We build press lines and fit a handling arm into each one. Today people stand beside the presses, lift blanks from a stack into the die and take the pressings out. We need a six-axis press tending arm that stands beside the press. We will bolt it to the shop floor, connect it to our own control cabinet and fit our grippers to it.

The air is oily and carries scale. Gripper hoses that hang outside the wrist catch on the tooling, so they need a way through it. The stack stands beside or behind the arm, and die heights differ between presses.

The cabinet supplies 200 V three-phase to the motors, 24 V, 5 V, and air at 5 bar. At the elbow we need that air and eight signals each way.

The maker is a machine works with a foundry and gear hobbing. It cannot cut spiral bevel or hypoid gears or grind teeth, and its boring heads hold fine fits only up to 100 mm.

| Need | Target or limit |
|---|---|
| Load, gripper included | 12 kg |
| Reach, vertical axis to wrist centre | 1441 mm |
| Wrist centre at any height from 700 to 1300 mm above the floor | at least 1250 mm out |
| Load moment on the three wrist axes, from the forearm outward | 26, 26 and 11 N·m |
| Speed of the three main axes / wrist axes | at least 200 / 360 °/s |
| Swing about the vertical | at least ±150° |
| Clear way for tool lines | at least 30 mm |
| Spread of repeated placing, at the gripper | 0.5 mm |
| Floor circle | at most 700 mm |
| Mass, as bolted to the floor | at most 280 kg |
| Protection | IP54 |
| Volume | 1500 a year |
| Factory cost, without cabinet | €11,000 |

**Design reasoning**

**What the stretched arm weighs on its shoulder**

The worst static case is the arm stretched out level. The 26 N·m wrist limit puts the 12 kg load at 26 / (12 × 9.81) = 0.22 m beyond the wrist centre.

I split the reach into 75 mm from the vertical axis to the shoulder, a 640 mm lower arm, and an elbow offset of 195 mm with a 700 mm forearm. That gives 75 + 640 + √(195² + 700²) = 1441.7 mm. The load then acts 1.59 m from the shoulder and makes 187 N·m. I estimate the links beyond the shoulder at 55 kg, centred 0.72 m out, which adds 388 N·m. The shoulder must hold about 575 N·m.

A spring balancer would relieve it, but it is one more assembly to buy and to keep clear of the press. A cycloidal reducer rated at 600 N·m carries the moment without one, so I leave the balancer out. That leaves only 4% on estimated masses: the links must be weighed before release, and above 58 kg J2 needs a larger reducer. The same sum settles the lower arm's material. In iron it would weigh about 25 kg more and add 78 N·m, which takes the reducer past its rating. Lower arm, elbow, forearm and wrist are therefore aluminium A356. Base and turret sit close to the vertical axis, where mass costs little, and are cast iron.

**Height**

With the base on the floor, the shoulder is at 450 mm, and at the 1300 mm level the wrist centre gets only 1145 mm out. A 660 mm pedestal puts the shoulder at 1110 mm. The worst level is then 700 mm, with 1378 mm.

The pedestal is a 406.4 mm pipe with a 6.35 mm wall, welded between two plates. The shoulder's peak of 1400 N·m stresses it by about 2 MPa. Twice the wall would add some 37 kg and break the mass limit.

**Three large joints**

I buy the reducers for the three main axes, because their own bearings carry tilting loads. That allows a one-sided lower arm. A fork would need a second bearing at each end and would enclose the harness.

| Axis | Motor | Ratio | Rated / peak N·m | Needed |
|---|---|---|---|---|
| J1 | 1.8 kW | 104 | 480 / 1200 | acceleration only |
| J2 | 1.8 kW | 120 | 560 / 1400 | about 575 held |
| J3 | 1 kW | 108 | 245 / 610 | about 215 held |

For J1 I estimate 75 kg·m² with the arm stretched. Its peak torque reaches 200 °/s in about 0.22 s. A motor on the J1 axis would block the cables, so it stands 94.5 mm aside and drives a gear round a tube with a 42 mm bore.

J1 needs at least 300° of swing from one stop. A pin in the base meets a dog on the turret, both 131 mm from the axis, just past ±170°. At peak torque the pin sees 1200 / 0.131 = 9.2 kN. Its 18 mm neck is thinner than the 22 mm shank, so an overrun bends the pin before it hurts the casting.

**A wrist with a hole through it**

Hollow bought reducers for J4 to J6 would be the simple answer, but three more of them work against the cost aim. Hypoid gears would leave the middle open, and the shop cannot cut them. I use hobbed spur pinions on milled face gears, with the J5 and J6 pinions offset to opposite sides so that their shafts clear each other. The teeth cannot be ground, so the rings are quenched in a press, their seats are ground true to the hard teeth, and shims set each mesh to 0.06 mm of play.

All four face-gear pinions have 11 teeth of module 1.5. With the spur stages the ratios are 42, 54 and 35. The drives are rated at 46, 30 and 19 N·m, against 26, 26 and 11 N·m of load. The J5 and J6 motors lie one above the other in the forearm under a cover, which keeps them out of the wrist head. Pipe and tool flange have 50 mm bores; the tool plate narrows the way to 36 mm.

**Castings and fits at 1500 a year**

Base, turret, lower arm, elbow, forearm and wrist housing are sand cast with cores, then milled. Their size and hollow rooms do not justify metal moulds at this volume. The wrist head, J4 drive housing and forearm cover are small enough for gravity dies. The J3 motor cover is moulded ABS.

The J4 bearing needs a 135 mm H7 seat, beyond the boring heads, so it is jig-ground. The J2 and J3 reducers' pilots sit in seats milled 0.1 mm over their nominal size, which avoids grinding those as well. The turret's seats for the J1 and J2 carriers, 160 and 116 mm with 0.04 mm of play, are also beyond the boring heads and must be jig-ground too. Shafts and gears are 16MnCr5, case-hardened.

**Wires that turn with the arm**

The harness twists in the J1 tube, passes over the J2 motor under a steel guard, runs inside the lower arm and enters the elbow from below. Clamps hold it on both sides of the J1 twist. At J4 the wrist motors' wires lie round a pipe like a clock spring, for 1040°, so ±190° of travel is spread over nearly three turns. The cabinet's air and signals end in a box on the elbow, with a fused board and an air valve. A separate cable for the blank sensors climbs outside in a conduit and ends at the elbow.

Lip seals, O-rings and gaskets close the joints and covers. Each gear room has plugs for filling and draining.

**Building it**

The base goes onto the pedestal with its reducer and J1 motor fitted. Turret, lower arm with both reducers, elbow and forearm follow. The wrist is built on the bench. The harness is drawn in with every lid off, and its clamps close from the base upward. The J4 drive goes in after the harness, on its own spigot, and can be taken off the same way. Box, motor cover, forearm cover and tool bracket come last. Marks for 4 mm pins set each axis to zero.

**Check against the brief**

- Load 12 kg: met for the wrist while the load's centre is within 0.22 m of the wrist centre and 93 mm of the J6 axis (11 / 118). With the tool boom's end holes 310 mm out, the 26 N·m limit would allow only 8.5 kg, boom included. They are therefore at 200 mm, at the cost of reach into the die; a load hung 90 mm off the J6 axis is then 0.22 m out (√(0.2² + 0.09²)). Held still at full stretch, J2's motor bears 575 / 120 = 4.8 N·m, on estimated masses, and is rated at 5.7. The gears' losses count only in lifting, which there needs about 15 N·m more than J2's continuous rating and must stay brief.
- Reach: met, 1441 mm.
- Work heights: met, at least 1378 mm.
- Wrist moments: met, with 46, 30 and 19 N·m rated.
- Speeds: met on the drives' stated speeds, at 240 °/s for the slowest main axis and 430 °/s for the slowest wrist axis. All motors but J4's must then run well above the 3000 rpm of their rated power, J2's the fastest at 4800 rpm, so their top speeds are to be confirmed with the supplier.
- Swing: met, ±170°, of which J1's absorbers may take up to 20° each way.
- Tool-line way: met, 36 mm at the tool plate.
- Placing spread: missed where the load reverses. J5's 0.06 mm of play at 41 mm becomes 0.32 mm at 220 mm; J4 adds up to 0.23 mm and J6, with the load 90 mm off its axis, up to 0.19 mm. At 310 mm J5's share alone would be 0.45 mm. Gravity never loads J1, and each arc minute of play in its reducer is 0.48 mm at the load, 1.66 m out; the supplier must state that play. Where gravity holds the teeth on one side, the spread is to be tested. For the rest, the wrist's rings must be lapped with their pinions and shimmed closer, to a play still to be worked out.
- Floor circle: met, 600 mm.
- Mass: met by estimate, at about 250 kg.
- IP54: to be tested.
- Supply: met for the 200 V motors, 5 bar air and eight inputs, missed by one output. Of the eight outputs the first also switches the air valve, so seven are free; the valve must get an output and a wire of its own. The base socket has one pole left for it, but the signal board must be laid out anew with one more contact, and the cabinet must give a ninth output.
- Volume: the processes suit 1500 a year; capacity is to be tested.
- Cost: not costed yet; the parts and hours must be summed against the €11,000 before release. Own wrist gears, one-sided links and a pipe pedestal serve it.

Some weak spots stay open. The wires at the J4 pipe and the outer conduit bend tighter than I would like and need a life test. The J5 pinion's ball bearings are, by estimate, at their static rating at peak torque, so that peak must be capped in J5's amplifier or the bearings made larger. The peaks of J1, J2 and J3 exceed their reducers' ratings and must be agreed with the supplier as acceleration torques. The stop pins will not absorb a full-speed overrun alone. J1 to J3 need absorbers at their stops, sized for the loaded arm, and stronger pins and seats to bear them. At J1 at least 770 J (½ × 75 × 4.54²) must go within the 20° that the swing can spare, which loads the pin with about 17 kN (770 / 0.35 / 0.131). With the tool boom fitted, J6 can turn it into the wrist when J5 is folded far back, so the buyer's controller must limit J5 and J6 together, which I still have to ask for. Some milled edges on the castings need deburring by hand.

The model that follows doesn't yet have the absorbers with their stronger pins and seats, the closer mesh of lapped rings or the valve's own output, and I hold its release until they are in.

design.py (build123d, millimetres) builds the pieces and their assembly, and ends with product, the parts list, where each made piece names the folder of its shop programs. Its other words: bodies: what moves as one, the first standing still; joins: how the copies of a body hold; joints: a tree, each at 0 in the pose drawn; couples: gears, screws, belts and cables; order: each copy with the way it comes from, and how far; show: about six seconds of the product at work; stands: false if it is held, hung or bolted down; mounted: what a wall, door or bench holds; carries: the load of its use; yearly: how many are made in a year; spec: the ratings, loads, sizes and flows of such a product; drives: what moves each axis; tools: tool points with their payload; harnesses: wires and cables with their ends, holds and runs, cut to length. Part 1 of 5:

FILE: design.py
"""Six-axis press tending arm, 12 kg at 1441 mm, with a hollow one-sided wrist, on its pedestal."""
import math
from bisect import bisect
from collections import namedtuple
from functools import cache
from itertools import accumulate

from build123d import *


# ---------------------------------------------------------------- kinds of size
Hole = namedtuple("Hole", "at out d depth thread ream counterbore countersink", defaults=(0, False, (0, 0), 0))
Seat = namedtuple("Seat", "at out steps")  # a bored seat; steps: (diameter, depth), the widest first
Round = namedtuple("Round", "start outside inside grooves", defaults=((), ()))  # a turned shape; steps: (diameter, up to z); grooves: (root diameter, middle, width)
Groove = namedtuple("Groove", "face circles")  # for an O-ring in a face, whose z looks out; its middle runs round circles (u, v, radius)
Gear = namedtuple("Gear", "module teeth shift stub thin", defaults=(0, 0, 0.05))  # stub: modules turned off the tips; thin: taken off each tooth for backlash
Ring = namedtuple("Ring", "pinion teeth offset inner outer")  # a face gear, and the offset of its pinion
Motor = namedtuple("Motor", "side corner pilot circle screw flange shaft shoulder tip key stator brake encoder")
Reducer = namedtuple("Reducer", "outside pilot flange case_circle case_screws case_screw carrier circle screw bore cranks sun")
Stop = namedtuple("Stop", "shank seat neck out")  # a stop pin: diameter and length inside the casting, and outside
WAYS = {sign + name: Vector(*(float(sign + "1") * (k == i) for k in range(3))) for i, name in enumerate("XYZ") for sign in "+-"}
PITCH = {2.5: 0.45, 3: 0.5, 4: 0.7, 5: 0.8, 6: 1, 8: 1.25, 10: 1.5, 16: 2}
CLEARANCE = {3: 3.4, 4: 4.5, 5: 5.5, 6: 6.6, 8: 9, 10: 11, 16: 18}
HEAD = {3: 5.5, 4: 7, 5: 8.5, 6: 10, 8: 13, 10: 16}
SOCKET = {3: 2.5, 4: 3, 5: 4, 6: 5, 8: 6, 10: 8}
REAMER_STOCK, REAMER_STOP = 0.5, 0.5  # a large reamer takes this off the diameter, and stops this short of the drill's point
PLUG_HEAD, PLUG_THREAD, PLUG_SEAT_D = (12, 4), 7, 13  # an M8 screw plug: its collar with the sealing ring, its thread, and the spot face that it seats on
CORD, GROOVE_W, GROOVE_H = 1.8, 2.4, 1.35  # ISO 3601: squeezed by a quarter, and the groove 79% full


def polar(r, angle, centre=(0, 0)):
    return centre[0] + r * math.cos(math.radians(angle)), centre[1] + r * math.sin(math.radians(angle))


def circle_of(d, count, first=0, centre=(0, 0)):
    return [polar(d / 2, first + 360 * k / count, centre) for k in range(count)]


def grid(us, vs):
    return [(u, v) for u in us for v in vs]


def corners(u0, u1, v0, v1, r):
    return [(u0 + r, v0 + r, r), (u1 - r, v0 + r, r), (u1 - r, v1 - r, r), (u0 + r, v1 - r, r)]


def centred(size, r):
    return corners(-size[0] / 2, size[0] / 2, -size[1] / 2, size[1] / 2, r)


def board_holes(size, centre=(0, 0)):
    return grid(*((c - s / 2 + BOARD_INSET, c + s / 2 - BOARD_INSET) for c, s in zip(centre, size)))


def on(way, level, points=((0, 0),), frame=Location()):
    """Places on the face that looks that way; a point gives the two other coordinates, in the order x, y, z."""
    k, plane = "XYZ".index(way[1]), Plane(frame)
    out = plane.from_local_coords(WAYS[way]) - plane.origin
    return [(plane.from_local_coords((*p[:k], level, *p[k:])), out) for p in points]


def tapped(places, m, length, **more):
    return [Hole(*p, m, length + 3 * PITCH[m], length, **more) for p in places]


def clear(places, m, depth, **more):
    return [Hole(*p, CLEARANCE[m], depth, **more) for p in places]


def drilled(places, d, depth, **more):
    return [Hole(*p, d, depth, **more) for p in places]


def ports(places, length, sunk):
    """For screw plugs: tapped under a spot face."""
    return tapped(places, 8, length, counterbore=(PLUG_SEAT_D, sunk))


def zero_mark(places, depth=6):
    """A joint stands at zero when the pins in its two marks stand in line"""
    return drilled(places, 4, depth, ream=True)


def stop_seat(places, stop):
    return drilled(places, stop.shank, stop.seat + REAMER_STOP, ream=True)


def seats(places, *steps):
    return [Seat(*p, steps) for p in places]


def round_groove(places, bore):
    return Groove(Plane(places[0][0], z_dir=places[0][1]).location, [(0, 0, (bore + CORD) / 2)])


def spigot_groove(d, middle):
    return ((d - 2 * GROOVE_H, middle, GROOVE_W),)


def tip_radius(gear):
    return gear.module * (gear.teeth / 2 + 1 + gear.shift - gear.stub)


def tooth_depth(gear):
    return (2.25 - gear.stub) * gear.module


def centres(a, b):
    return a.module * (a.teeth + b.teeth) / 2


def pinion_height(ring):
    """From the root plane of a face gear to its pinion's axis."""
    return tip_radius(ring.pinion) + 0.25 * ring.pinion.module


def ratio_of(ring):
    return ring.teeth / ring.pinion.teeth


def bearing_to(a, b):
    return math.degrees(math.atan2(b[1] - a[1], b[0] - a[0]))


def between(a, from_a, b, from_b):
    """The point at these distances from a and b, on the right of the way from a to b."""
    span = math.dist(a, b)
    return polar(from_a, bearing_to(a, b) - math.degrees(math.acos((from_a**2 + span**2 - from_b**2) / (2 * from_a * span))), a)


# ---------------------------------------------------------------- axes and pose
PEDESTAL_H, SHOULDER_X, SHOULDER_Z, ARM_L, ELBOW_Z, FOREARM_L, FLANGE_X = 660, 75, 450, 640, 195, 700, 75
POSE = {"J1": -8, "J2": -27, "J3": 79, "J4": 0, "J5": 128, "J6": 0}  # from the lower arm upright and the forearm level
LIMITS = {"J1": (-170, 170), "J2": (-90, 145), "J3": (-135, 85), "J4": (-190, 190), "J5": (-180, 180), "J6": (-450, 450)}
LEAD_IN, RAMP, DRAFT, STOCK, SLIP, PRESS, ABOVE = 0.5, 2, 1.5, 3, 0.04, 0.02, 0.2
LEAN, SHUT_OFF = (math.tan(math.radians(angle)) for angle in (DRAFT, 4))  # the second is for faces on which the halves of a mould meet
SHEET_BREAK, EDGE_BREAK, PLATE_BREAK = 0.4, 0.5, 1  # chamfers on cut edges that a hand meets: of sheet too long to tumble, of castings, and of the pedestal's plates
DOWEL_D, PIN_END, PIN_GRIP = 8, 0.4, 0.02  # a pin's chamfer; what a diamond pin's r6 shank is over its H7 hole
DIAMOND_LAND, DIAMOND_PLAY = 1 / 5, 0.03  # a diamond pin's e7 head bears on two lands of this share of its size, and gives 0.07 each way towards the round dowel or the pilot
TIGHT, EASY = 0.01, 0.1  # a k5 journal or an N6 seat; a large milled seat for a bought unit
CLAMP_GAP, SHIM_T = 0.1, 0.5  # the air under a ring that clamps a bearing; the middle size of a ground shim, of 0.3 to 0.7 in steps of 0.01
GASKET_T, GASKET_GAP, FOAM_T, FOAM_GAP = 1, 0.8, 3, 2  # as cut, and as squeezed
# A stop pin bears its drive's peak torque. In an overrun its neck bends, and the thicker shank leaves the casting whole
J1_STOP, J2_STOP, J3_STOP = Stop(22, 50, 18, 50), Stop(24, 55, 16, 25), Stop(18, 36, 12, 25)
J1_STOP_R, J1_STOP_Z, J1_STOP_FLAT, STOP_TIP_D, BUFFER = 131, 260, 119, 16, (24, 12)  # the buffer is a rubber sleeve

BASE = Pos(0, 0, PEDESTAL_H)
TURRET = BASE * Rot(0, 0, POSE["J1"])
ARM = TURRET * Pos(SHOULDER_X, 0, SHOULDER_Z) * Rot(0, POSE["J2"], 0)
ELBOW = ARM * Pos(0, 0, ARM_L) * Rot(0, POSE["J3"], 0)
FOREARM = ELBOW * Pos(0, 0, ELBOW_Z)
WRIST = FOREARM * Pos(FOREARM_L, 0, 0)
HAND = WRIST * Rot(0, POSE["J5"], 0)
FORWARD, BACKWARD, LEFT, RIGHT, DOWN = Rot(0, 90, 0), Rot(0, -90, 0), Rot(-90, 0, 0), Rot(90, 0, 0), Rot(180, 0, 0)

# ---------------------------------------------------------------- motors and reducers
LARGE = Motor(100, 132, 95, 115, 8, 10, 19, 15, 35, 6, 108, 146, 178)  # J1 and J2, 1.8 kW, 5.7 N m
MEDIUM = Motor(80, 104, 70, 90, 6, 8, 16, 12, 30, 5, 96, 130, 156)  # J3, 1 kW, 3.2 N m
SMALL = Motor(60, 80, 50, 70, 4, 6, 8, 4, 17, 2, 74, 98, 118)  # J4, 0.4 kW, 1.27 N m
BEND_MOTOR = Motor(54, 69, 30, 60, 4, 6, 8, 19, 32, 2, 62, 88, 110)  # J5, 0.2 kW, 0.64 N m
TWIST_MOTOR = BEND_MOTOR._replace(shoulder=10, tip=23)  # J6: the same with a shorter shaft
MOTOR_PLUGS = {  # power and encoder, each with its place on the motor's side or rear and its slant: sealed round plugs in the open, latching ones under sealed covers
    LARGE: (("M23 6", (0, -90), -20), ("M12 8", (0, -90), 20)), MEDIUM: (("Mini-Fit 2x3", (-10, -42), 0), ("Micro-Fit 2x3", (13, -42), 0)),
    SMALL: (("M17 6", (0, -28), 0), ("M12 8", (0, -60), 0)), **dict.fromkeys((BEND_MOTOR, TWIST_MOTOR), (("Mini-Fit 2x3", (0, -9), 0), ("Micro-Fit 2x3", (0, 9), 0)))}
PLUG_ROOMS = {"M23 6": (12.2, 28.4), "M17 6": (10.2, 21.4), "M12 8": (9.2, 15.4),  # depth, then the diameter or the two sides
              "Mini-Fit 2x3": (9.2, 14.4, 10.2), "Micro-Fit 2x3": (6.2, 10.5, 7.5)}
J1_REDUCER = Reducer(222, 182, (19, 39), 204, 8, 8, 160, 140, 10, 50, 54, 64)
J2_REDUCER = Reducer(168, 138, (8, 24), 153, 12, 8, 116, 74, 10, 33, 36, 26)
J3_REDUCER = Reducer(133, 110, (9, 24), 122, 12, 6, 92, 54, 8, 29, 29, 22)
CARRIER_T, DISC_Z, DISC_T, HOLDER_Z, PLANET_Z, ECCENTRIC, RING_PINS = 20, (21, 32), 10, (43, 57), (59, 68), 1.3, 40
POST_ANGLES, CRANK_ANGLES, CRANK_D, THROW_D = (90, 210, 330), (30, 150, 270), 16, 21
MAIN_BEARING_Z, MAIN_BEARING_W, CARRIER_THREAD = (12, 43), 8, 17
J2_CARRIER_WAYS, J2_COVER_WINDOWS = circle_of(48, 6), circle_of(78, 6)  # for the grease
J1_UNIT_RATIO, J2_RATIO, J3_RATIO = 32.5, 120, 108
# A carrier is centred by its pilot and clocked by one diamond pin. Its nine screws grip 1900 N m at J2 and 870 at J3, over the drives' peaks.
CARRIER_DOWEL_ANGLE, J1_VENT_AT = 30, (0, 70)
CARRIER_DOWELS = {r: circle_of(d, 1, CARRIER_DOWEL_ANGLE) for r, d in ((J2_REDUCER, 89), (J3_REDUCER, 67))}

# ---------------------------------------------------------------- gears
J1_PINION, J1_WHEEL = Gear(1.5, 30), Gear(1.5, 96)
MOTOR_PINION, J4_WHEEL, LAY_WHEEL, J6_WHEEL = (Gear(0.8, z, thin=0.03) for z in (19, 122, 54, 45))
LAY_PINION, J5_WHEEL = Gear(0.8, 14, 0.3, thin=0.02), Gear(0.8, 57, -0.3, thin=0.02)
# The rings' flanks are the envelope of the full pinion, so its thinning is all the play of a mesh: 0.04 modules, set by a ground shim for each ring.
# The rings are quenched in a press, and their seats ground true to the hard teeth. The play takes up what is left, as the flanks are not lapped
FACE_PINION = Gear(1.5, 11, 0.45, 0.15, 0.06)
J4_RING, J5_RING = Ring(FACE_PINION, 72, -14, 54.5, 63), Ring(FACE_PINION, 51, -15, 40, 47)
J6_RING, FLANGE_RING = Ring(FACE_PINION, 38, 14, 31, 35.5), Ring(FACE_PINION, 47, 0, 34, 39.5)
CENTRE_KEY, WHEEL_KEY, RING_KEY, HEAD_KEY = 8, 3, 4, 5
ROOT_ROUND, TIP_ROOM = (1.64, 0.95), 0.2  # a face gear's round root: least width and height; the room that its flanks leave the pinion's tips
END_RELIEF = (0.03, 2)  # a face gear's flanks are eased at their inner ends: depth and length
KEY_SEAT = {2: (1.2, 1), 3: (1.8, 1.4), 4: (2.5, 1.8), 5: (3, 2.3), 6: (3.5, 2.8), 8: (4, 4.3)}  # DIN 6885: depth in shaft and hub

# ---------------------------------------------------------------- pedestal
FLOOR_D, FLOOR_T, TUBE_D, TUBE_WALL, TOP_D, TOP_T = 600, 19.05, 406.4, 6.35, 460, 38.1
FLOOR_BORE, TOP_BORE, ANCHORS = 340, 290, circle_of(526, 6, 30)  # to be changed, the J1 motor is lowered into the top bore
ANCHOR_HOLES = [hole for way, level, depth in (("+Z", FLOOR_T, FLOOR_T), ("-Z", 0, 2))
                for hole in clear(on(way, level, ANCHORS), 16, depth, countersink=CLEARANCE[16] + 2 * PLATE_BREAK)]
FOOT_BOLTS, FOOT_DOWELS = grid((-144, 144), (-144, 144)), [(-100, 152), (100, 152)]  # a round dowel and a diamond pin
TOP_HOLES = tapped(on("+Z", TOP_T, FOOT_BOLTS), 16, 24) + drilled(on("+Z", TOP_T, FOOT_DOWELS), DOWEL_D, TOP_T + 2, ream=True)

# ---------------------------------------------------------------- base
FOOT, FOOT_T, FOOT_CORNER, BASE_H, COLUMN_R, NECK_R, BASE_WALL = 340, 20, 18, 295, 140, 131, 6
BOX_X, BOX_Y, BOX_Z, ROOF = -165, 118, 184, (-118, 60, 250)
BULGE_AT, BULGE_R, BULGE_Y, BULGE_CROWN = (52, 165), 129, 138, 186
BULGE_FLAT, BULGE_HOLE_AT = Pos(BULGE_AT[0], 0, BULGE_AT[1]) * Rot(45, 0, 0) * Pos(0, 0, 188), (0, -34)
BULGE_HOLE = tapped(on("+Z", 0, [BULGE_HOLE_AT], BULGE_FLAT), 10, 7)
DECK_Z, GEAR_FLOOR_Z, LEDGE_Z, J1_FACE_Z = 194, 204, 258, 297
J1_MOTOR_ANGLE = -65
J1_MOTOR_AT = polar(centres(J1_PINION, J1_WHEEL), J1_MOTOR_ANGLE)
WINDOW_Y, WINDOW_Z, PLATE_T = 98, (40, 165), 4.76
PLATE_SCREWS = grid((-107, 0, 107), (31, 174))
BASE_SEATS = seats(on("+Z", BASE_H), (226, BASE_H - LEDGE_Z), (J1_REDUCER.pilot + EASY, 60)) + seats(on("+Z", GEAR_FLOOR_Z), (72, 9), (62, 18), (52, 30))
J1_MOTOR_SEAT = seats(on("-Z", DECK_Z, [J1_MOTOR_AT]), (LARGE.pilot, 5), (54, 43))
FOOT_HOLES = clear(on("+Z", FOOT_T, FOOT_BOLTS), 16, FOOT_T)
FOOT_DOWEL_HOLES = drilled(on("-Z", 0, FOOT_DOWELS), DOWEL_D, FOOT_T + 2, ream=True)
MOTOR_FACE_D, HOLD_DOWN = 136, [(-50, 152), (152, 50), (-85, -152)]
HOLD_DOWN_HOLES = drilled(on("-Z", -STOCK, HOLD_DOWN), 16, 9) + clear(on("-Z", -STOCK, HOLD_DOWN), 8, FOOT_T + STOCK)
J1_MOTOR_FACE = [(*polar(29.5, J1_MOTOR_ANGLE + angle, J1_MOTOR_AT), 40) for angle in (61, 119, 241, 299)]
J1_CASE_HOLES = tapped(on("+Z", LEDGE_Z, circle_of(J1_REDUCER.case_circle, 8, J1_MOTOR_ANGLE + 22.5)), 8, 17)
J1_MOTOR_HOLES = tapped(on("-Z", DECK_Z, circle_of(LARGE.circle, 4, J1_MOTOR_ANGLE + 45, J1_MOTOR_AT)), 8, 13)
BASE_PLATE_HOLES = tapped(on("-X", BOX_X, PLATE_SCREWS), 5, 10)
J1_STOP_SEAT, J1_STOP_BOSS = stop_seat(on("+Z", J1_STOP_Z, [(J1_STOP_R, 0)]), J1_STOP), 52
J1_STOP_SCREW = [Hole(*on("+X", J1_STOP_R + J1_STOP_BOSS / 2 + 1, [(0, J1_STOP_Z - 25)])[0], 6, 21, 19)]
# Grease goes in at the floor of the gear room, rises through the reducer and leaves by the turret's foot; the second way vents the room as it is drained
J1_GREASE_PORTS = [(115, GEAR_FLOOR_Z + 5, 134, 60), (35, 239, 133, 46)]  # angle, z, radius of the milled flat, depth
BASE_PORTS, PLUG_FLAT = [(180, 270, 132, 22), *J1_GREASE_PORTS], (52, 20)  # the first drains the dry gap round the reducer; flats for spot faces
PLUG_FLATS = [Rot(0, 0, angle) * Pos(r, 0, z) for angle, z, r, _ in BASE_PORTS]
J1_MARK = Rot(0, 0, 60)
BASE_MARK = zero_mark(on("+X", NECK_R + 0.3, [(0, BASE_H - 7)], J1_MARK))
BOND_X, BOND_AT = -138, (80, 52)  # the casting's own earth point
BOND_HOLE = tapped(on("-X", BOND_X, [BOND_AT]), 5, 11)
BASE_PLUGS = [Hole(*on("+X", 0, frame=flat)[0], 8, port[3], 12) for flat, port in zip(PLUG_FLATS, BASE_PORTS)]
SOCKET_AT, SOCKET_SIZE, AIR_AT = (48, 120), (113, 43), (-55, 138)  # heavy-duty socket, size 16B
SOCKET_FLANGE_T, SOCKET_SHELL, SOCKET_CUTOUT, SOCKET_POINTS = 5.5, (92, 41), (86, 35), grid((-51.5, 51.5), (-16, 16))
PLATE_X = BOX_X - GASKET_GAP
SHELF_Z, SHELF_X, SHELF_END, SHELF_T, SHELF_SCREWS = 82, -138, -16, 3.42, [(-12, 47), (12, 47)]  # the J1 clamp's bracket stands on a pad behind the window's sill
SHELF_HOLES = tapped(on("-X", SHELF_X, SHELF_SCREWS), 5, 11)
ENCODER_BOARD, ENCODER_BOARD_AT, EARTH_AT = (66, 72), (-60, 82), (61, 68)
BOARD_T, BOARD_INSET, SPACER_H = 1.6, 4.5, 10
STANDOFF_D, SHELF_Y, BASE_CLAMP_Z = 4.2, 28, 60  # the harness is clamped on the J1 axis, as low as its bend allows
BATTERY_AT, BATTERY_BODY, BATTERY_SCREWS = (-113, 100), (58, 62), circle_of(80, 2, 90)  # in the left wall
BOX_LEAN = BOX_Z * LEAN / (BOX_Z - FOOT_T + 1)
BATTERY_WALL = Plane((BATTERY_AT[0], BOX_Y + (BOX_Z - BATTERY_AT[1]) * BOX_LEAN, BATTERY_AT[1]), x_dir=(-1, 0, 0), z_dir=(0, 1, BOX_LEAN)).location
BATTERY_HOLES = tapped(on("+Z", 0, BATTERY_SCREWS, BATTERY_WALL), 4, 8)
J1_BUNDLE, ARM_BUNDLE, WRIST_BUNDLE, GLAND_D = 20, 18, 10, 28
PLATE_OUTLINE = corners(3 - BOX_Y, BOX_Y - 3, FOOT_T + 3, BOX_Z - 2, 5)
SHELF_PATH = [(SHELF_END, BASE_CLAMP_Z - 9), (SHELF_END, SHELF_Z), (SHELF_X - SHELF_T, SHELF_Z), (SHELF_X - SHELF_T, 39)]
CONNECTOR_PLATE_HOLES = (tapped(on("+X", PLATE_X, SOCKET_POINTS, Pos(0, *SOCKET_AT)), 4, 7) + drilled(on("+X", PLATE_X, [EARTH_AT]), 5, 6)
                         + drilled(on("+X", PLATE_X, board_holes(ENCODER_BOARD, ENCODER_BOARD_AT)), STANDOFF_D, 6))

# ---------------------------------------------------------------- turret
TURRET_R, TURRET_FOOT_Z, BARREL_R, RIM_Y, CARRIER_Y, J2_MOTOR_Y = 112, 320, 82, 7, -48, -14
SHOULDER = (SHOULDER_X, SHOULDER_Z)
TURRET_ROWS = [(312, -104, 106, -84, 9), (345, -84, 110, -54, 9), (378, -70, 128, -45, 9), (415, -66, 140, -44, 9),
               (452, -62, 140, -44, 9), (482, -26, 130, -44, 9), (515, 14, 104, -40, 9)]  # z, rear, front, right, left
J2_STOP_R, J2_STOPS, J2_STOP_Y, J2_FACE_D = 108, (-109, 164), -58, 140
J2_LUG = [(u, J2_STOP_R + v, r) for u, v, r in ((-16, -12, 4), (16, -12, 4), (15, 4, 5), (0, 14, -11), (-15, 4, 5))]  # its back is hollow
DOG_TAB_X, DOG_TAB_Z, DOG_OUT, DOG_HEAD = (-150, -96), (312, 336), 15, (19, 2.5)
J1_CARRIER_POINTS = [polar(J1_REDUCER.circle / 2, post + a) for post in (270, 30, 150) for a in (-14, 0, 14)]  # three to each post of the carrier
TURRET_FOOT_HOLES = clear(on("+Z", 345, J1_CARRIER_POINTS), 10, 345 - J1_FACE_Z + 1, counterbore=(18, 18))
SKIRT_Z, PILOT_RING = J1_FACE_Z - 1.5, (178, 4.5)
TURRET_FOOT_SEAT = seats(on("-Z", J1_FACE_Z - PILOT_RING[1]), (J1_REDUCER.carrier, PILOT_RING[1]))
BOOT_D, BOOT_WALL, BOOT_Z = 45, 2, (326, 342)  # the gaiter that closes the J1 bore, up to the turret's clamp; z: its spigot
BOOT_SEAT = seats(on("-Z", J1_FACE_Z), (BOOT_D, BOOT_Z[1] + 2 - J1_FACE_Z))
J1_VENT_GROOVE, TURRET_PLUG = round_groove(on("-Z", J1_FACE_Z, [J1_VENT_AT]), 10), [Hole(*on("+Z", 334.5, [J1_VENT_AT])[0], 8, 40, 14, counterbore=(PLUG_SEAT_D, 4))]
TURRET_MARKS = zero_mark(on("+X", TURRET_R, [(0, J1_FACE_Z + 7)], J1_MARK) + on("+X", SHOULDER_X + BARREL_R, [(-34, SHOULDER_Z)]), 7)
J2_DOWEL_HOLES = drilled(on("-Y", CARRIER_Y, CARRIER_DOWELS[J2_REDUCER], Pos(SHOULDER_X, 0, SHOULDER_Z)), DOWEL_D, 11, ream=True)
J2_CARRIER_SEAT = seats(on("-Y", CARRIER_Y - 2, [SHOULDER]), (J2_REDUCER.carrier, 2))
J2_CARRIER_GROOVE = round_groove(on("-Y", CARRIER_Y, [SHOULDER]), 100)
J2_MOTOR_SEAT = seats(on("+Y", J2_MOTOR_Y, [SHOULDER]), (LARGE.pilot, 14), (54, 38))
# Grease goes in under the J2 motor, passes carrier, discs and first stage, and leaves by the upper of the two plugs in the lower arm
J2_INLET_ANGLE, J2_PLUG_ANGLE = 20, -15
J2_GREASE_INLET = [Hole(*on("+X", BARREL_R, [(J2_MOTOR_Y - 9, 0)], Pos(SHOULDER_X, 0, SHOULDER_Z) * Rot(0, J2_INLET_ANGLE, 0))[0], 8, 37, 14, counterbore=(PLUG_SEAT_D, 3))]
J2_CARRIER_HOLES = clear(on("+Y", J2_MOTOR_Y - 14, circle_of(J2_REDUCER.circle, 9, 90, SHOULDER)), 10, 21)
J2_MOTOR_HOLES = tapped(on("+Y", J2_MOTOR_Y, circle_of(LARGE.circle, 4, 45, SHOULDER)), 8, 17)
J1_DOG_HOLE = drilled(on("-Z", DOG_TAB_Z[0], [(-J1_STOP_R, 0)]), STOP_TIP_D, 29, ream=True)
J1_DOG_RECESS = drilled(on("+Z", DOG_TAB_Z[1], [(-J1_STOP_R, 0)]), STOP_TIP_D, 5, counterbore=(DOG_HEAD[0] + 1, DOG_HEAD[1]))
GUARD_Z, GUARD_Y, GUARD_X, GUARD_T, GUARD_R, GUARD_END = 536, 118, (-26, 92), 4.76, 18, 394
GUARD_SCREWS, GUARD_CLAMP_AT = [(42, -20), (78, -20)], (60, 40)
GUARD_PATH = [(GUARD_Y, GUARD_END), (GUARD_Y, GUARD_Z + GUARD_T), (-34, GUARD_Z + GUARD_T)]
GUARD_HOLES = tapped(on("+Z", GUARD_Z, GUARD_SCREWS), 6, 13)
EYE_COLLAR, EYE_SHANK = 25, 17  # DIN 580 M10
# The whole collar bears on the spot face, and the eye turns clear of its rim and of the carrier screws
EYE_HOLES = [Hole(*on("+Z", 338, [(-48, 79)])[0], 10, 37, 34, counterbore=(38, 14.5))]
TURRET_CLAMP_AT, TURRET_POCKET_Y, TURRET_CLAMP_Y = (-19, 446), -24, 11
CLAMP_SPAN, CLAMP_H, CLAMP_W, CLIP_REACH = 36, 32, 16, 14  # two-screw harness clamps, and P-clips
TURRET_CLAMP_HOLES = tapped(on("+Y", TURRET_CLAMP_Y, [(TURRET_CLAMP_AT[0] + u * CLAMP_SPAN / 2, TURRET_CLAMP_AT[1]) for u in (-1, 1)]), 5, 9)

# ---------------------------------------------------------------- lower arm
ARM_FACE_Y, ARM_PARTING, ARM_WALL, ARM_PAD_Y = CARRIER_Y - 24, -88, 9, -76
ARM_ROWS = [(-96, -90, 90, -162, -75, 3.2, 0), (25, -88, 84, -162, -75, 3.2, 0.5), (75, -85, 62, -161, -77, 3.2, 1), (135, -87, 42, -159, -79, 3.2, 1),
            (210, -92, 29, -157, -79, 3.2, 1), (330, -97, 21, -156, -79, 3.2, 1), (450, -94, 27, -155, -79, 3.2, 1), (530, -87, 43, -154, -78, 3, 0.9),
            (590, -78, 62, -152, -76, 2.7, 0.3), (625, -72, 70, -151, -75, 2.5, 0), (711, -71, 71, -151, -75, 2.5, 0)]  # z, rear, front, outer, inner, fullness, bevel
ARM_ENDS = dict(start=(96, "barrel"), end=(71, "dome"))
ARM_PAD_Z, ARM_WINDOW_X, ARM_WINDOW_R, ARM_COVER_T = (190, 440), -34, 27, 1.9
ARM_GLANDS, OUTLET_R, OUTLET_ANGLE = [(ARM_WINDOW_X, 200), (ARM_WINDOW_X, 415)], 24, -10
ARM_WINDOWS = [[(x, z + end, ARM_WINDOW_R) for end in (-10, 10)] for x, z in ARM_GLANDS]  # one behind each gland; between them the arm is a closed tube
ARM_COVER_SCREWS = grid((ARM_WINDOW_X - 35, ARM_WINDOW_X + 35), range(195, 436, 80))
ARM_SEATS = seats(on("+Y", ARM_FACE_Y), (J2_REDUCER.pilot + EASY, 35)) + seats(on("+Y", ARM_FACE_Y, [(0, ARM_L)]), (J3_REDUCER.pilot + EASY, 35))
J2_CASE_HOLES = tapped(on("+Y", ARM_FACE_Y, circle_of(J2_REDUCER.case_circle, 12, 15)), 8, 16)
J3_CASE_HOLES = tapped(on("+Y", ARM_FACE_Y, circle_of(J3_REDUCER.case_circle, 12, 15, (0, ARM_L))), 6, 12)
ARM_COVER_HOLES = tapped(on("+Y", ARM_PAD_Y, ARM_COVER_SCREWS), 4, 15)
J3_STOP_R, J3_STOPS = 88, (17, 123)
ARM_STOPS = [(J2_STOP, (0, J2_STOP_R), 50, -152), (J3_STOP, polar(J3_STOP_R, -135, (0, ARM_L)), 32, -122)]  # pin, place, and its boss: diameter and end
ARM_STOP_HOLES = [h for stop, at, *_ in ARM_STOPS for h in stop_seat(on("+Y", ARM_FACE_Y, [at]), stop)]
J3_MARK = Rot(0, -30, 0)  # midway between two case screws
ARM_MARKS = zero_mark(on("+X", 85, [(ARM_FACE_Y - 4, 0)])) + zero_mark(on("+Z", 72, [(0, -79)], Pos(0, 0, ARM_L) * J3_MARK), 10)
HOSE_D, HOSE_PADS, HOSE_PAD_X, HOSE_PAD_Y, HOSE_REACH, HOSE_FOOT = 16, (180, 508), -64, -157, 38, 56
ARM_HOSE_HOLES = tapped(on("-Y", HOSE_PAD_Y, [(HOSE_PAD_X, z + u * HOSE_FOOT / 2) for z in HOSE_PADS for u in (-1, 1)]), 6, 11)
ARM_GREASE_WAYS = [(Pos(0, y, z) * Rot(0, angle, 0), r.pilot / 2, skin) for r, y, z, ports in (  # two ports each: place, radius of the seat and of the skin
    (J2_REDUCER, -120, 0, ((J2_PLUG_ANGLE + 180, 87), (J2_PLUG_ANGLE, 85))), (J3_REDUCER, -92, ARM_L, ((180, 72), (0, 71)))) for angle, skin in ports]
ARM_PLUGS = [h for place, seat, skin in ARM_GREASE_WAYS for h in ports(on("+X", skin + 1, frame=place), skin + 5 - seat, 5.5)]
TURRET_HOSE_AT, TURRET_HOSE_Z = (0, -96), 323
TURRET_HOSE_HOLES = tapped(on("+Z", TURRET_HOSE_Z, circle_of(HOSE_FOOT, 2, 0, TURRET_HOSE_AT)), 6, 11)
HOSE_CLIP_AT = (-118, -18)
HOSE_CLIP_HOLE = tapped(on("+Z", DOG_TAB_Z[1], [(HOSE_CLIP_AT[0] + CLIP_REACH, HOSE_CLIP_AT[1])]), 4, 8)
DIMPLE_D, DIMPLE_Y, ARM_NUB = 48, -143, corners(-91, -74, 58, 74, 4)

# ---------------------------------------------------------------- elbow housing
REAR_X, FRONT_X, REAR_R, FRONT_R, BULKHEAD_X, CABLE_ROOM_R = 114, 245, 104, 83, (148, 158), 92
ELBOW_OUTLINE = [(0, 0, 66), (92, -32, 38), (182, 22, 24), (222, 150, 16), (131, 150, 14), (97, 88, -20)]  # x, z, radius
ELBOW_SIDE_Y, ELBOW_WALL, J3_MOTOR_Y, REAR_COVER_T = -64, 8, -18, 4.76
J4_ROOT_X, J4_SLANT, J4_PAD, J4_BEARING_X = 178, 40, 104, (231, 243)
J4_AXIS, J3_FACE_D, J4_PAD_D, J4_SPIGOT_D = (0, ELBOW_Z), 110, 76, 32 - SLIP
J4_DRIVE_IN_ELBOW = Pos(J4_ROOT_X - pinion_height(J4_RING), 0, ELBOW_Z) * Rot(J4_SLANT - 180, 0, 0) * Pos(0, J4_RING.offset, 0)
J4_DRIVE = ELBOW * J4_DRIVE_IN_ELBOW
J3_CARRIER_SEAT = seats(on("-Y", CARRIER_Y - 2), (J3_REDUCER.carrier, 2))
J3_CARRIER_GROOVE = round_groove(on("-Y", CARRIER_Y), 77.5)
J3_WASHER_Y, J3_WASHER_T = J3_MOTOR_Y - 15.5, 3.04
J3_MOTOR_SEAT = seats(on("+Y", J3_MOTOR_Y), (MEDIUM.pilot, J3_MOTOR_Y - J3_WASHER_Y), (32, 34))
J3_CARRIER_POINTS = circle_of(J3_REDUCER.circle, 9, 90)
J3_CARRIER_HOLES = clear(on("+Y", J3_WASHER_Y, J3_CARRIER_POINTS), 8, 16)
J3_DOWEL_HOLES = drilled(on("-Y", CARRIER_Y, CARRIER_DOWELS[J3_REDUCER]), DOWEL_D, 11, ream=True)
ELBOW_MARKS = zero_mark(on("+Z", ELBOW_OUTLINE[0][2], [(0, -40)], J3_MARK) + on("+Y", FRONT_R + 4, [(FRONT_X - 7, ELBOW_Z)]), 7)
J3_MOTOR_HOLES = tapped(on("+Y", J3_MOTOR_Y, circle_of(MEDIUM.circle, 4, 45)), 6, 14)
J4_BEARING_SEAT = seats(on("+X", FRONT_X, [J4_AXIS]), (135 + SLIP / 2, FRONT_X - J4_BEARING_X[0] + SHIM_T), (128, 26))  # the middle of 135 H7
J4_CLAMP_GROOVE = round_groove(on("+X", FRONT_X, [J4_AXIS]), 140)
J4_SEAL_SEAT = seats(on("-X", BULKHEAD_X[0], [J4_AXIS]), (100, 8), (90, 11))
J4_CLAMP_POINTS, REAR_COVER_POINTS, BUSH_POINTS = circle_of(151, 8, 22.5), circle_of(193, 8, 22.5), circle_of(82, 4, 45)
J4_CLAMP_HOLES = tapped(on("+X", FRONT_X, J4_CLAMP_POINTS, Pos(0, 0, ELBOW_Z)), 4, 10)
REAR_COVER_HOLES = tapped(on("-X", REAR_X, REAR_COVER_POINTS, Pos(0, 0, ELBOW_Z)), 5, 15)
J4_DRIVE_POINTS = circle_of(46, 4, 45)
J4_DRIVE_GROOVE = round_groove(on("+Z", J4_PAD, frame=J4_DRIVE_IN_ELBOW), 54.5)
J4_DRIVE_SEAT = seats(on("+Z", J4_PAD, frame=J4_DRIVE_IN_ELBOW), (32, 44), (22, 56))
J4_DRIVE_HOLES = tapped(on("+Z", J4_PAD, J4_DRIVE_POINTS, J4_DRIVE_IN_ELBOW), 5, 12)
POSTS, POST_Z = [(12, -22), (62, -22)], 100
POST_HOLES = tapped(on("+Z", POST_Z, POSTS), 8, 16)
DECK_Y, DECK_T, DECK_FACE_Z, DECK_GROMMETS = -1.5, 8, 72, [(85, 46), (150, 4)]  # the cast deck that closes the neck to a box
DECK_WINDOW, COVER_EARS = [(0, 0, 52), (88, -24, 11), (88, 8, 11)], [(111, -30), (111, 8)]
COVER_OUTLINE = [ELBOW_OUTLINE[0], (92, -49, 15), *((*p, 9) for p in COVER_EARS), (92, 17, 15), (DECK_GROMMETS[0][0], 47, -15), (45, 47, 20)]
COVER_STEP_OUTLINE, COVER_TOP_OUTLINE = corners(30, 104, -61, 30, 12), corners(-49, 62, -52, 52, 12)
DECK_GLANDS = [(18, 9), (18, 7)]  # the grommets' holes and bundles
COVER_WALL, COVER_FOOT, COVER_TRAY, COVER_STEP, COVER_TOP, REAR_COVER_X = 2.5, DECK_Y + FOAM_GAP, 9.5, 54, 146, REAR_X - GASKET_GAP - REAR_COVER_T
COVER_BLENDS = (1.5, 2)  # where the cover's steps meet: the hollow corner outside, and its back inside
MOTOR_COVER_POINTS = [(-56, -20), (-56, 20), (20, -59), (40, 60), *COVER_EARS]
MOTOR_COVER_HOLES = tapped(on("+Y", DECK_Y, MOTOR_COVER_POINTS), 5, 10)
DECK_GROMMET_HOLES = [h for at, (d, _) in zip(DECK_GROMMETS, DECK_GLANDS) for h in drilled(on("+Y", DECK_Y, [at]), d, DECK_T + 1)]
LIMITER, LIMITER_GRIP = Round(DECK_Y - COVER_TRAY, ((7.5, 0), (10, 1)), ((5.3, 1),)), 0.1  # carries the screw's load past the plastic, and sets the gasket's squeeze
ELBOW_GLAND_AT, ELBOW_GLAND_ANGLE = (92, -24, -32), 135
ELBOW_GLAND = Pos(ELBOW_GLAND_AT) * Rot(0, ELBOW_GLAND_ANGLE, 0) * Pos(0, 0, 40)
ELBOW_GLAND_SEAT = seats(on("+Z", 2, frame=ELBOW_GLAND), (38, 6), (GLAND_D, 20))
ELBOW_HOSE_AT, ELBOW_HOSE_ANGLE, SADDLE_FOOT, SADDLE_REACH, SADDLE_H = (182, 69), -36, 40, 42, 18
ELBOW_HOSE_HOLES = tapped(on("-Y", ELBOW_SIDE_Y, circle_of(SADDLE_FOOT, 2, ELBOW_HOSE_ANGLE + 90, ELBOW_HOSE_AT)), 6, 11)
ELBOW_PLUGS = ports(on("+Z", ELBOW_Z + REAR_R, [(176, 0)]) + on("+Y", REAR_R, [(176, ELBOW_Z)]), 18, 3.5)
ELBOW_SIDE_HOLES = tapped(on("-Y", ELBOW_SIDE_Y, [(145, 64), (130, 20)]), 6, 11)
HUB_SCREWS = [(212, -23), (199, -36)]  # angle and y of two screws that blank equipment holes
HUB_HOLES = [h for angle, y in HUB_SCREWS for h in tapped(on("+X", 0, frame=Rot(0, -angle, 0) * Pos(ELBOW_OUTLINE[0][2] + LEAN * y, y, 0) * Rot(0, 0, -DRAFT)), 5, 10)]
J4_CLIP_ANGLE, J4_CLIP_R, LOOP_R = -160, 78, 47
J4_SPIRAL = 1040  # the wrist's wires lie round the pipe like a clock spring, over this angle
LINER_R, LINER_T, LINER_BORE, LINER_INLET = CABLE_ROOM_R - 1, 2.5, 87, corners(-49.5, -8.5, -100, -66.5, 7.5)
LINER_X = BULKHEAD_X[0] - LINER_T
LINER_ANGLES = (-10, 80)  # its screws stand clear of the J4 drive's bore
J4_CLIP_SCREW, *LINER_POINTS = (polar(J4_CLIP_R - CLIP_REACH, angle) for angle in (J4_CLIP_ANGLE, *LINER_ANGLES))
J4_CLIP_HOLE, LINER_HOLES = (tapped(on("-X", BULKHEAD_X[0], points, Pos(0, 0, ELBOW_Z)), m, 8) for points, m in (([J4_CLIP_SCREW], 4), (LINER_POINTS, 3)))

# ---------------------------------------------------------------- J4 drive, along its pinion from the J4 axis
J4_NOSE, J4_FLOOR, J4_LID, J4_LID_T, J4_BEARINGS, PINION_WAY = 66, 116, 128, 8, (68, 110), 20.64
J4_MOTOR_ANGLE, J4_WHEEL_Z, J4_RIM = 146, 119, J4_LID - GASKET_GAP
J4_MOTOR_AT = polar(centres(MOTOR_PINION, J4_WHEEL), J4_MOTOR_ANGLE)
J4_OUTLINE, J4_PLATE_OUTLINE = ([(0, 0, 60), (*J4_MOTOR_AT, r)] for r in (20, 41))
J4_LID_POINTS = [polar(55, J4_MOTOR_ANGLE + a) for a in (56, 128, 180, -128, -56)]
J4_GEAR_ROOM = [((0, 0), 102), (J4_MOTOR_AT, 22)]
J4_HOUSING_SEATS = ([s for at, d in J4_GEAR_ROOM for s in seats(on("+Z", J4_RIM, [at]), (d, J4_RIM - J4_FLOOR))]
                    + seats(on("+Z", J4_FLOOR), (22, J4_FLOOR - J4_BEARINGS[0]), (PINION_WAY, J4_FLOOR - J4_NOSE + 1)))
J4_HOUSING_HOLES = clear(on("+Z", J4_FLOOR, J4_DRIVE_POINTS), 5, J4_FLOOR - J4_PAD + 1, counterbore=(10, 6))
J4_LID_HOLES = tapped(on("+Z", J4_RIM, J4_LID_POINTS), 4, 10)
J4_LID_DOWELS = [polar(55, J4_MOTOR_ANGLE + a) for a in (90, -90)]
J4_DOWEL_HOLES = drilled(on("+Z", J4_RIM, J4_LID_DOWELS), 4, 7, ream=True)
J4_RETAINER_HOLES = tapped(on("+Z", J4_FLOOR, [(14, 0), (-14, 0)]), 3, 7)
J4_MOTOR_SEAT = seats(on("+Z", J4_LID + J4_LID_T, [J4_MOTOR_AT]), (SMALL.pilot, 4.3), (20, J4_LID_T + 1))
J4_MOTOR_HOLES = tapped(on("+Z", J4_LID + J4_LID_T, circle_of(SMALL.circle, 4, J4_MOTOR_ANGLE + 45, J4_MOTOR_AT)), 4, J4_LID_T + 2)
J4_PLATE_HOLES = clear(on("+Z", J4_LID + J4_LID_T, J4_LID_POINTS), 4, J4_LID_T + 1)
J4_PLATE_PLUGS = tapped(on("+Z", J4_LID + J4_LID_T, circle_of(88, 2, J4_MOTOR_ANGLE + 105)), 8, J4_LID_T + 3)
J4_PLATE_DOWEL_HOLES = drilled(on("+Z", J4_LID + J4_LID_T, J4_LID_DOWELS), 4, J4_LID_T + 2, ream=True)

# ---------------------------------------------------------------- forearm and wrist
ROOT_X, ROOT_R, WALL_X, SEAM_Y, BACK_Y, FLOOR_Y, LABEL_Y = (255, 268), 74, (554, 568), -66, -29, -38, -116
FOREARM_SIDE = [(ROOT_X[1], 62), (320, 69), (WALL_X[0], 60)]  # x, half height
FRAME_T, FRAME_GAP, GASKET_SPACER = 2.5, 2, (4.2, 6)  # the cover's moulded gasket, free and squeezed, and the rings that set this
FOREARM_WALL, SHELL_WALL, SHOULDER_Y, TROUGH_Y = 4.5, 3, -96, SEAM_Y + FRAME_GAP
SHELL_NOSE, SHELL_END = 46, [(SEAM_Y, 60.5), (SHOULDER_Y, 59), (LABEL_Y, 44)]  # half height at the root; y and half height at the wrist
TROUGH = [(ROOT_X[1] + 5, SHELL_NOSE), FOREARM_SIDE[1], (WALL_X[0] - 2, FOREARM_SIDE[2][1])]
SHELL_SCREWS = [(x, side * z) for x, z in ((300, 52), (410, 62), (538, 61)) for side in (-1, 1)]
SHELL_DOWELS, DOWEL_DEPTH = SHELL_SCREWS[2:4], 4  # sleeves round the middle screws drive the cover against the gasket's end, and keep it there
SHELL_DOWEL_SEATS, FOREARM_DOWEL_SEATS = (seats(on(way, y, SHELL_DOWELS), (GASKET_SPACER[1], DOWEL_DEPTH)) for way, y in (("+Y", SEAM_Y), ("-Y", TROUGH_Y)))
SHELL_HOLES = clear(on("-Y", SHOULDER_Y - 10, SHELL_SCREWS), 4, 41, counterbore=(8, 14))
FOREARM_SHELL_HOLES = tapped(on("-Y", TROUGH_Y, SHELL_SCREWS), 4, 13)
FOREARM_SIDE_HOLE = tapped(on("-Z", -68, [(SHELL_SCREWS[2][0], -44)]), 4, 6)
FOREARM_CLIP_X = 340
FOREARM_CLIP_HOLE = [Hole(*on("-Y", FLOOR_Y, [(FOREARM_CLIP_X, -CLIP_REACH)])[0], 4, 6.8, 5.6)]

ROOT_CIRCLE, ROOT_PILOT_D, ROOT_SEAL_D, MOTOR_FACE_Z, MOTOR_WAY, TROUGH_R = 96, 85 - SLIP, 120, 57.5, (500, 56), 7.15
ROOT_POINTS, ROOT_DOWELS = circle_of(ROOT_CIRCLE, 8, 22.5), circle_of(ROOT_CIRCLE, 1, 90)  # the pilot centres, one diamond pin clocks
ROOT_DOWEL_HOLES = drilled(on("-X", J4_BEARING_X[1], ROOT_DOWELS), 6, 10, ream=True)
DRIVER_HOLES = ports(on("+X", WALL_X[1], ROOT_POINTS[3:5]), 17, 4.5)  # the way for the driver of the two screws in the trough
CABLE_WAY = Pos(J4_BEARING_X[1], -35, 0) * Rot(0, 0, -22) * FORWARD
CABLE_WAY_HOLE = drilled(on("-Z", -9, frame=CABLE_WAY), 19.05, 47)
BRACE_X, BRACE_Y, BRACE_T, BRACE_HEAD, BRACE_RIB = (316, 364), -96.3, 7.94, 16, (24, 40)  # the brace closes the trough over the motors
BRACE_SIDE = [(BRACE_X[0], 30), (BRACE_X[0] + 7, BRACE_RIB[1]), (BRACE_X[1], BRACE_RIB[1]), (420, 20), (500, 20), (WALL_X[0] - BRACE_HEAD, 36), (WALL_X[0] - BRACE_HEAD, 47.5), (WALL_X[0], 47.5)]
BRACE_WEB = [(ROOT_X[1], FLOOR_Y + 2), (ROOT_X[1], TROUGH_Y + 1), (285, TROUGH_Y + 1), (BRACE_X[0], BRACE_Y + 2), (BRACE_X[1], BRACE_Y + 2), (BRACE_X[1], FLOOR_Y + 2)]
BRACE_POINTS = grid((BRACE_X[0] + 11, BRACE_X[1] - 8), (-31, 31))
BRACE_RIB_HOLES = tapped(on("-Y", BRACE_Y, BRACE_POINTS), 6, 14)
TROUGH_LAND = ROOT_X[1] + 6
ROOT_HOLES, TROUGH_HOLES = (clear(on("+X", x, points), 6, x - J4_BEARING_X[1]) for x, points in ((ROOT_X[1], ROOT_POINTS[:3] + ROOT_POINTS[5:]), (TROUGH_LAND, ROOT_POINTS[3:5])))
WRIST_REAR, WRIST_R, WRIST_IN, WRIST_OUT, WRIST_Z = WALL_X[1] - FOREARM_L, 55, -49, -106, 50
J5_BEARING_V, J5_ROOT_V, J6_ROOT_V = (56, 71), 76, 79.5  # to the right of the wrist's centre
GEAR_FLOOR, PINION_BEARINGS, WHEEL_W, WHEEL_PLANES = 102, (54, 96), 8, (105, 114, 123)  # behind the wrist's centre
J5_BEARINGS = (PINION_BEARINGS[0], PINION_BEARINGS[1] - 6)  # the J5 pinion shaft has two ball bearings side by side
J5_PINION_AT, J6_PINION_AT = ((-v - pinion_height(r), -r.offset) for v, r in ((J5_ROOT_V, J5_RING), (J6_ROOT_V, J6_RING)))
MOTOR_Z, LAY_FRONT_SEAT_D, LAY_SEAT_D, END_FLOAT = 27.5, 19 - TIGHT, 15 - TIGHT, 0.3  # the layshaft runs in a 626 and a 696
J6_MOTOR_AT = (J6_PINION_AT[0] + math.sqrt(centres(MOTOR_PINION, J6_WHEEL) ** 2 - (MOTOR_Z - J6_RING.offset) ** 2), -MOTOR_Z)
J5_MOTOR_AT = (J6_MOTOR_AT[0], MOTOR_Z)
LAYSHAFT_AT = between(J5_PINION_AT, centres(LAY_PINION, J5_WHEEL), J5_MOTOR_AT, centres(MOTOR_PINION, LAY_WHEEL))
INNER_SCREWS, OUTER_SCREWS, WRIST_DOWELS = (grid([y], (-z, z)) for y, z in ((-39, 36), (BRACE_Y - BRACE_T / 2, 42.5), (-35.5, 29)))
BRACE_HEAD_HOLES = clear(on("+X", WALL_X[0], OUTER_SCREWS), 5, BRACE_HEAD + 1)
FOREARM_SEATS = seats(on("+X", WALL_X[1], [J5_MOTOR_AT, J6_MOTOR_AT]), (BEND_MOTOR.pilot, 15)) + seats(on("+X", WALL_X[1], [LAYSHAFT_AT]), (LAY_SEAT_D, 5 + END_FLOAT), (12, 6 + END_FLOAT))
PIPE_SEAT = seats(on("-X", J4_BEARING_X[1] - 3), (54, 29))
WRIST_MOTOR_HOLES = clear(on("+X", WALL_X[1], [p for at in (J5_MOTOR_AT, J6_MOTOR_AT) for p in circle_of(BEND_MOTOR.circle, 4, 45, at)]), 4, 15, counterbore=(8.5, 6))
FOREARM_WRIST_HOLES = (tapped(on("+X", WALL_X[1], INNER_SCREWS), 5, 9.5) + clear(on("+X", WALL_X[1], OUTER_SCREWS), 5, 15)
                       + drilled(on("+X", WALL_X[1], WRIST_DOWELS), 4, 7, ream=True))
GEAR_POCKET = [(J5_PINION_AT, 48), (J6_PINION_AT, 40), (J6_MOTOR_AT, 22), (LAYSHAFT_AT, 47), (J5_MOTOR_AT, 22)]
GEAR_POCKETS = [s for at, d in GEAR_POCKET for s in seats(on("-X", WRIST_REAR, [at]), (d, -WRIST_REAR - GEAR_FLOOR))]
ROOT_GROOVE = round_groove(on("-X", J4_BEARING_X[1]), 104.5)
GEAR_ROOM = [(*at, max(d, BEND_MOTOR.pilot + 2) / 2 + 1.7) for at, d in GEAR_POCKET]
WRIST_GROOVE = Groove(Plane.YZ.offset(WALL_X[1]).location, [*GEAR_ROOM[:3], *((*ROOT_POINTS[k], PLUG_SEAT_D / 2 + 2.3) for k in (4, 3)), GEAR_ROOM[4]])
PINION_SEATS = seats(on("-X", -GEAR_FLOOR, [J5_PINION_AT, J6_PINION_AT]), (22, GEAR_FLOOR - PINION_BEARINGS[0]))
PINION_HOLES = drilled(on("-X", -PINION_BEARINGS[0], [J5_PINION_AT, J6_PINION_AT]), PINION_WAY, 15)
LAYSHAFT_SEAT = seats(on("-X", -GEAR_FLOOR, [LAYSHAFT_AT]), (LAY_FRONT_SEAT_D, 6), (16, 7))
J5_SEAT = seats(on("-Y", WRIST_OUT), (95, -WRIST_OUT - J5_BEARING_V[0]), (68, WRIST_IN - WRIST_OUT + 1))
J5_OUTER_POINTS, J5_INNER_POINTS, CAP_POINTS = circle_of(83, 8, 22.5), circle_of(45, 8, 22.5), circle_of(102, 4, 45)
J5_BEARING_HOLES = tapped(on("-Y", -J5_BEARING_V[0], J5_OUTER_POINTS), 4, 9)
CAP_HOLES = tapped(on("-Y", WRIST_OUT, CAP_POINTS), 3, 9)
WRIST_LUG, LUG_Y, LUG_Z, LUG_R = 12, -45, (31, 60), 4.75
WRIST_INNER_HOLES = clear(on("+X", WRIST_REAR + WRIST_LUG, INNER_SCREWS), 5, WRIST_LUG + 1)
WRIST_OUTER_HOLES = tapped(on("-X", WRIST_REAR, OUTER_SCREWS), 5, 17)
WRIST_DOWEL_HOLES = drilled(on("-X", WRIST_REAR, WRIST_DOWELS), 4, 7, ream=True)
RETAINER_T, RETAINER_BORE, RETAINER_POINTS = 2.28, 18, [(-76, -22), (-66.5, 33), (-103.5, -7.5)]  # one plate holds both pinion bearings; its screws stand clear of the J5 wheel
RETAINER_OUTLINE = [(*RETAINER_POINTS[0], 4), (*LAYSHAFT_AT, -9), (*RETAINER_POINTS[1], 4), (*J5_PINION_AT, 16), (-107, 0, -4), (*RETAINER_POINTS[2], 4), (*J6_PINION_AT, 16)]
WRIST_RETAINER_HOLES = tapped(on("-X", -GEAR_FLOOR, RETAINER_POINTS), 3, 7.5)
WRIST_PLUGS = [h for at, z, depth, sunk in (((-117, J6_MOTOR_AT[0]), WRIST_Z + 2, 18, 4.5), ((0, -88), WRIST_R + 2, 13, 2.2))  # fill and drain of spur room and ring room
               for h in ports(on("+Z", z, [at]) + on("-Z", -z, [at]), depth, sunk)]
WRIST_PARTING, WRIST_FACE_X = WRIST_IN + 2, -90
HEAD_R, HEAD_X, J6_BEARING_X, NOSE_X = 48, (-40, 44), (50, 58), 72
NOSE_POINTS, TOOL_POINTS, TOOL_DOWEL = circle_of(88, 8, 22.5), circle_of(60, 8, 22.5), [(30, 0)]
HEAD_SEAL_D, TRACK_WALL, TRACK_GRIP = 55, 0.28, 0.16
HEAD_SEATS = seats(on("+X", HEAD_X[1]), (82, 40)) + seats(on("-X", HEAD_X[0]), (68, 7), (58, 13)) + seats(on("-Y", -J5_BEARING_V[0]), (35, 23))
HEAD_RING_HOLES = tapped(on("-Y", -J5_BEARING_V[0], J5_INNER_POINTS), 4, 11)
HEAD_NOSE_HOLES = tapped(on("+X", HEAD_X[1], NOSE_POINTS), 3, 9)
HEAD_PLUGS = ports(on("+Z", HEAD_R + 1, [(-12, 0)]) + on("-Z", -HEAD_R - 1, [(-12, 0)]), 13, 2.5)
FOREARM_MARK, WRIST_MARK, HEAD_MARK = (zero_mark(p) for p in (on("+Y", ROOT_R, [(sum(ROOT_X) / 2, 0)]), on("+Z", WRIST_R + 1.5, [(0, WRIST_IN - 4)]), on("+Z", HEAD_R)))
HEAD_KEY_V, HEAD_KEYWAY = (42.5, 54.5), [(r, 0, HEAD_KEY / 2) for r in (14, 20)]

# ---------------------------------------------------------------- turned pieces, along their axes
CABLE_TUBE = Round(178, ((48, J1_FACE_Z - 17), (J1_REDUCER.bore - SLIP, J1_FACE_Z - 3), (58 - SLIP, J1_FACE_Z)), ((42, J1_FACE_Z),), spigot_groove(J1_REDUCER.bore, J1_FACE_Z - 10))
J1_STOP_PIN = Round(-J1_STOP.seat, ((J1_STOP.shank - SLIP, 0), (J1_STOP.neck, J1_STOP.out - BUFFER[1] - LEAD_IN), (STOP_TIP_D, J1_STOP.out)))  # slides into the iron
J2_STOP_PIN, J3_STOP_PIN = (Round(-s.seat, ((s.shank + 2 * PRESS, 0), (s.neck, s.out))) for s in (J2_STOP, J3_STOP))
J1_DOG = Round(DOG_TAB_Z[0] - DOG_OUT, ((STOP_TIP_D - SLIP, DOG_TAB_Z[1] - DOG_HEAD[1]), (DOG_HEAD[0], DOG_TAB_Z[1])))
CENTRE_WHEEL = Round(210, ((2 * tip_radius(J1_WHEEL), 222),), ((60 - 3 * PRESS, 222),))
J1_MOTOR_PINION = Round(LARGE.shoulder, ((2 * tip_radius(J1_PINION), 29), (32, LARGE.tip + 0.5)), ((LARGE.shaft, LARGE.tip + 0.5),))
PINION_HUB, JOURNAL, LAY_JOURNAL, CROSS_JOURNAL, FLANGE_JOURNAL, NEEDLE_D, NEEDLE_W = 5, 10 + TIGHT, 9 + TIGHT, 12 + TIGHT, 60 + PRESS, 14, 13
SMALL_PINION = Round(0, ((13, PINION_HUB), (2 * tip_radius(MOTOR_PINION), PINION_HUB + WHEEL_W)), ((SMALL.shaft, PINION_HUB + WHEEL_W),))
SET_SCREW_HOLE = tapped(on("-X", -SMALL_PINION.outside[0][0] / 2, [(0, PINION_HUB / 2)]), 2.5, 4)
WHEELS = {g: Round(0, ((2 * tip_radius(g), WHEEL_W),), (((LAY_JOURNAL if g is LAY_WHEEL else JOURNAL) - PRESS, WHEEL_W),)) for g in (J4_WHEEL, J5_WHEEL, LAY_WHEEL)}
# Those three are pressed on while their shafts' ends stand on the anvil. The J6 wheel goes on in the housing: it slides over its key, and an end screw clamps it to a shoulder.
J6_SEAT_D, J6_KEY, J6_RECESS, J6_EDGE = 8, 2, 3, 0.3
J6_SEAT = (WHEEL_PLANES[2] - PINION_HUB, WHEEL_PLANES[2] + WHEEL_W - J6_RECESS - 0.5)
WHEELS[J6_WHEEL] = Round(-PINION_HUB, ((13, 0), (2 * tip_radius(J6_WHEEL), WHEEL_W)), ((J6_SEAT_D, WHEEL_W - J6_RECESS), (13, WHEEL_W)))
J4_WHEEL_HOLES = drilled(on("+Z", WHEEL_W, J4_DRIVE_POINTS), 20, WHEEL_W + 1)
PINION_D = 2 * tip_radius(FACE_PINION)
J4_SHAFT, J5_SHAFT, J6_SHAFT = (  # the needles run on the shaft itself, which keeps the size of the pinion's root up to the rear bearing
    Round(start, ((PINION_D, front - 0.5), (NEEDLE_D, front + NEEDLE_W + 1), (NEEDLE_D - EASY, rear), (JOURNAL, end))) for start, (front, rear), end in (
        (49, J4_BEARINGS, J4_LID - 1), (36.5, J5_BEARINGS, WHEEL_PLANES[0] + WHEEL_W + WHEEL_KEY), (24, PINION_BEARINGS, J6_SEAT[0])))
J6_SHAFT, J6_SHAFT_HOLE = J6_SHAFT._replace(outside=(*J6_SHAFT.outside, (J6_SEAT_D - TIGHT, J6_SEAT[1]))), tapped(on("+Z", J6_SEAT[1]), 3, 7.5)
LAYSHAFT = Round(GEAR_FLOOR - 6, ((6, GEAR_FLOOR), (8.5, WHEEL_PLANES[0] - 0.5), (2 * tip_radius(LAY_PINION), WHEEL_PLANES[1]), (LAY_JOURNAL, 127), (8.9, -WRIST_REAR), (6, 5 - WRIST_REAR)))
CROSS_TEETH, CROSS_BEARINGS, CROSS_END = (33, 41), (42, 48, 70), 88
PINION_SPAN, J5_SPAN = (rear - front - NEEDLE_W for front, rear in (PINION_BEARINGS, J5_BEARINGS))
CROSS_SPAN = CROSS_BEARINGS[2] - CROSS_BEARINGS[1] - 6
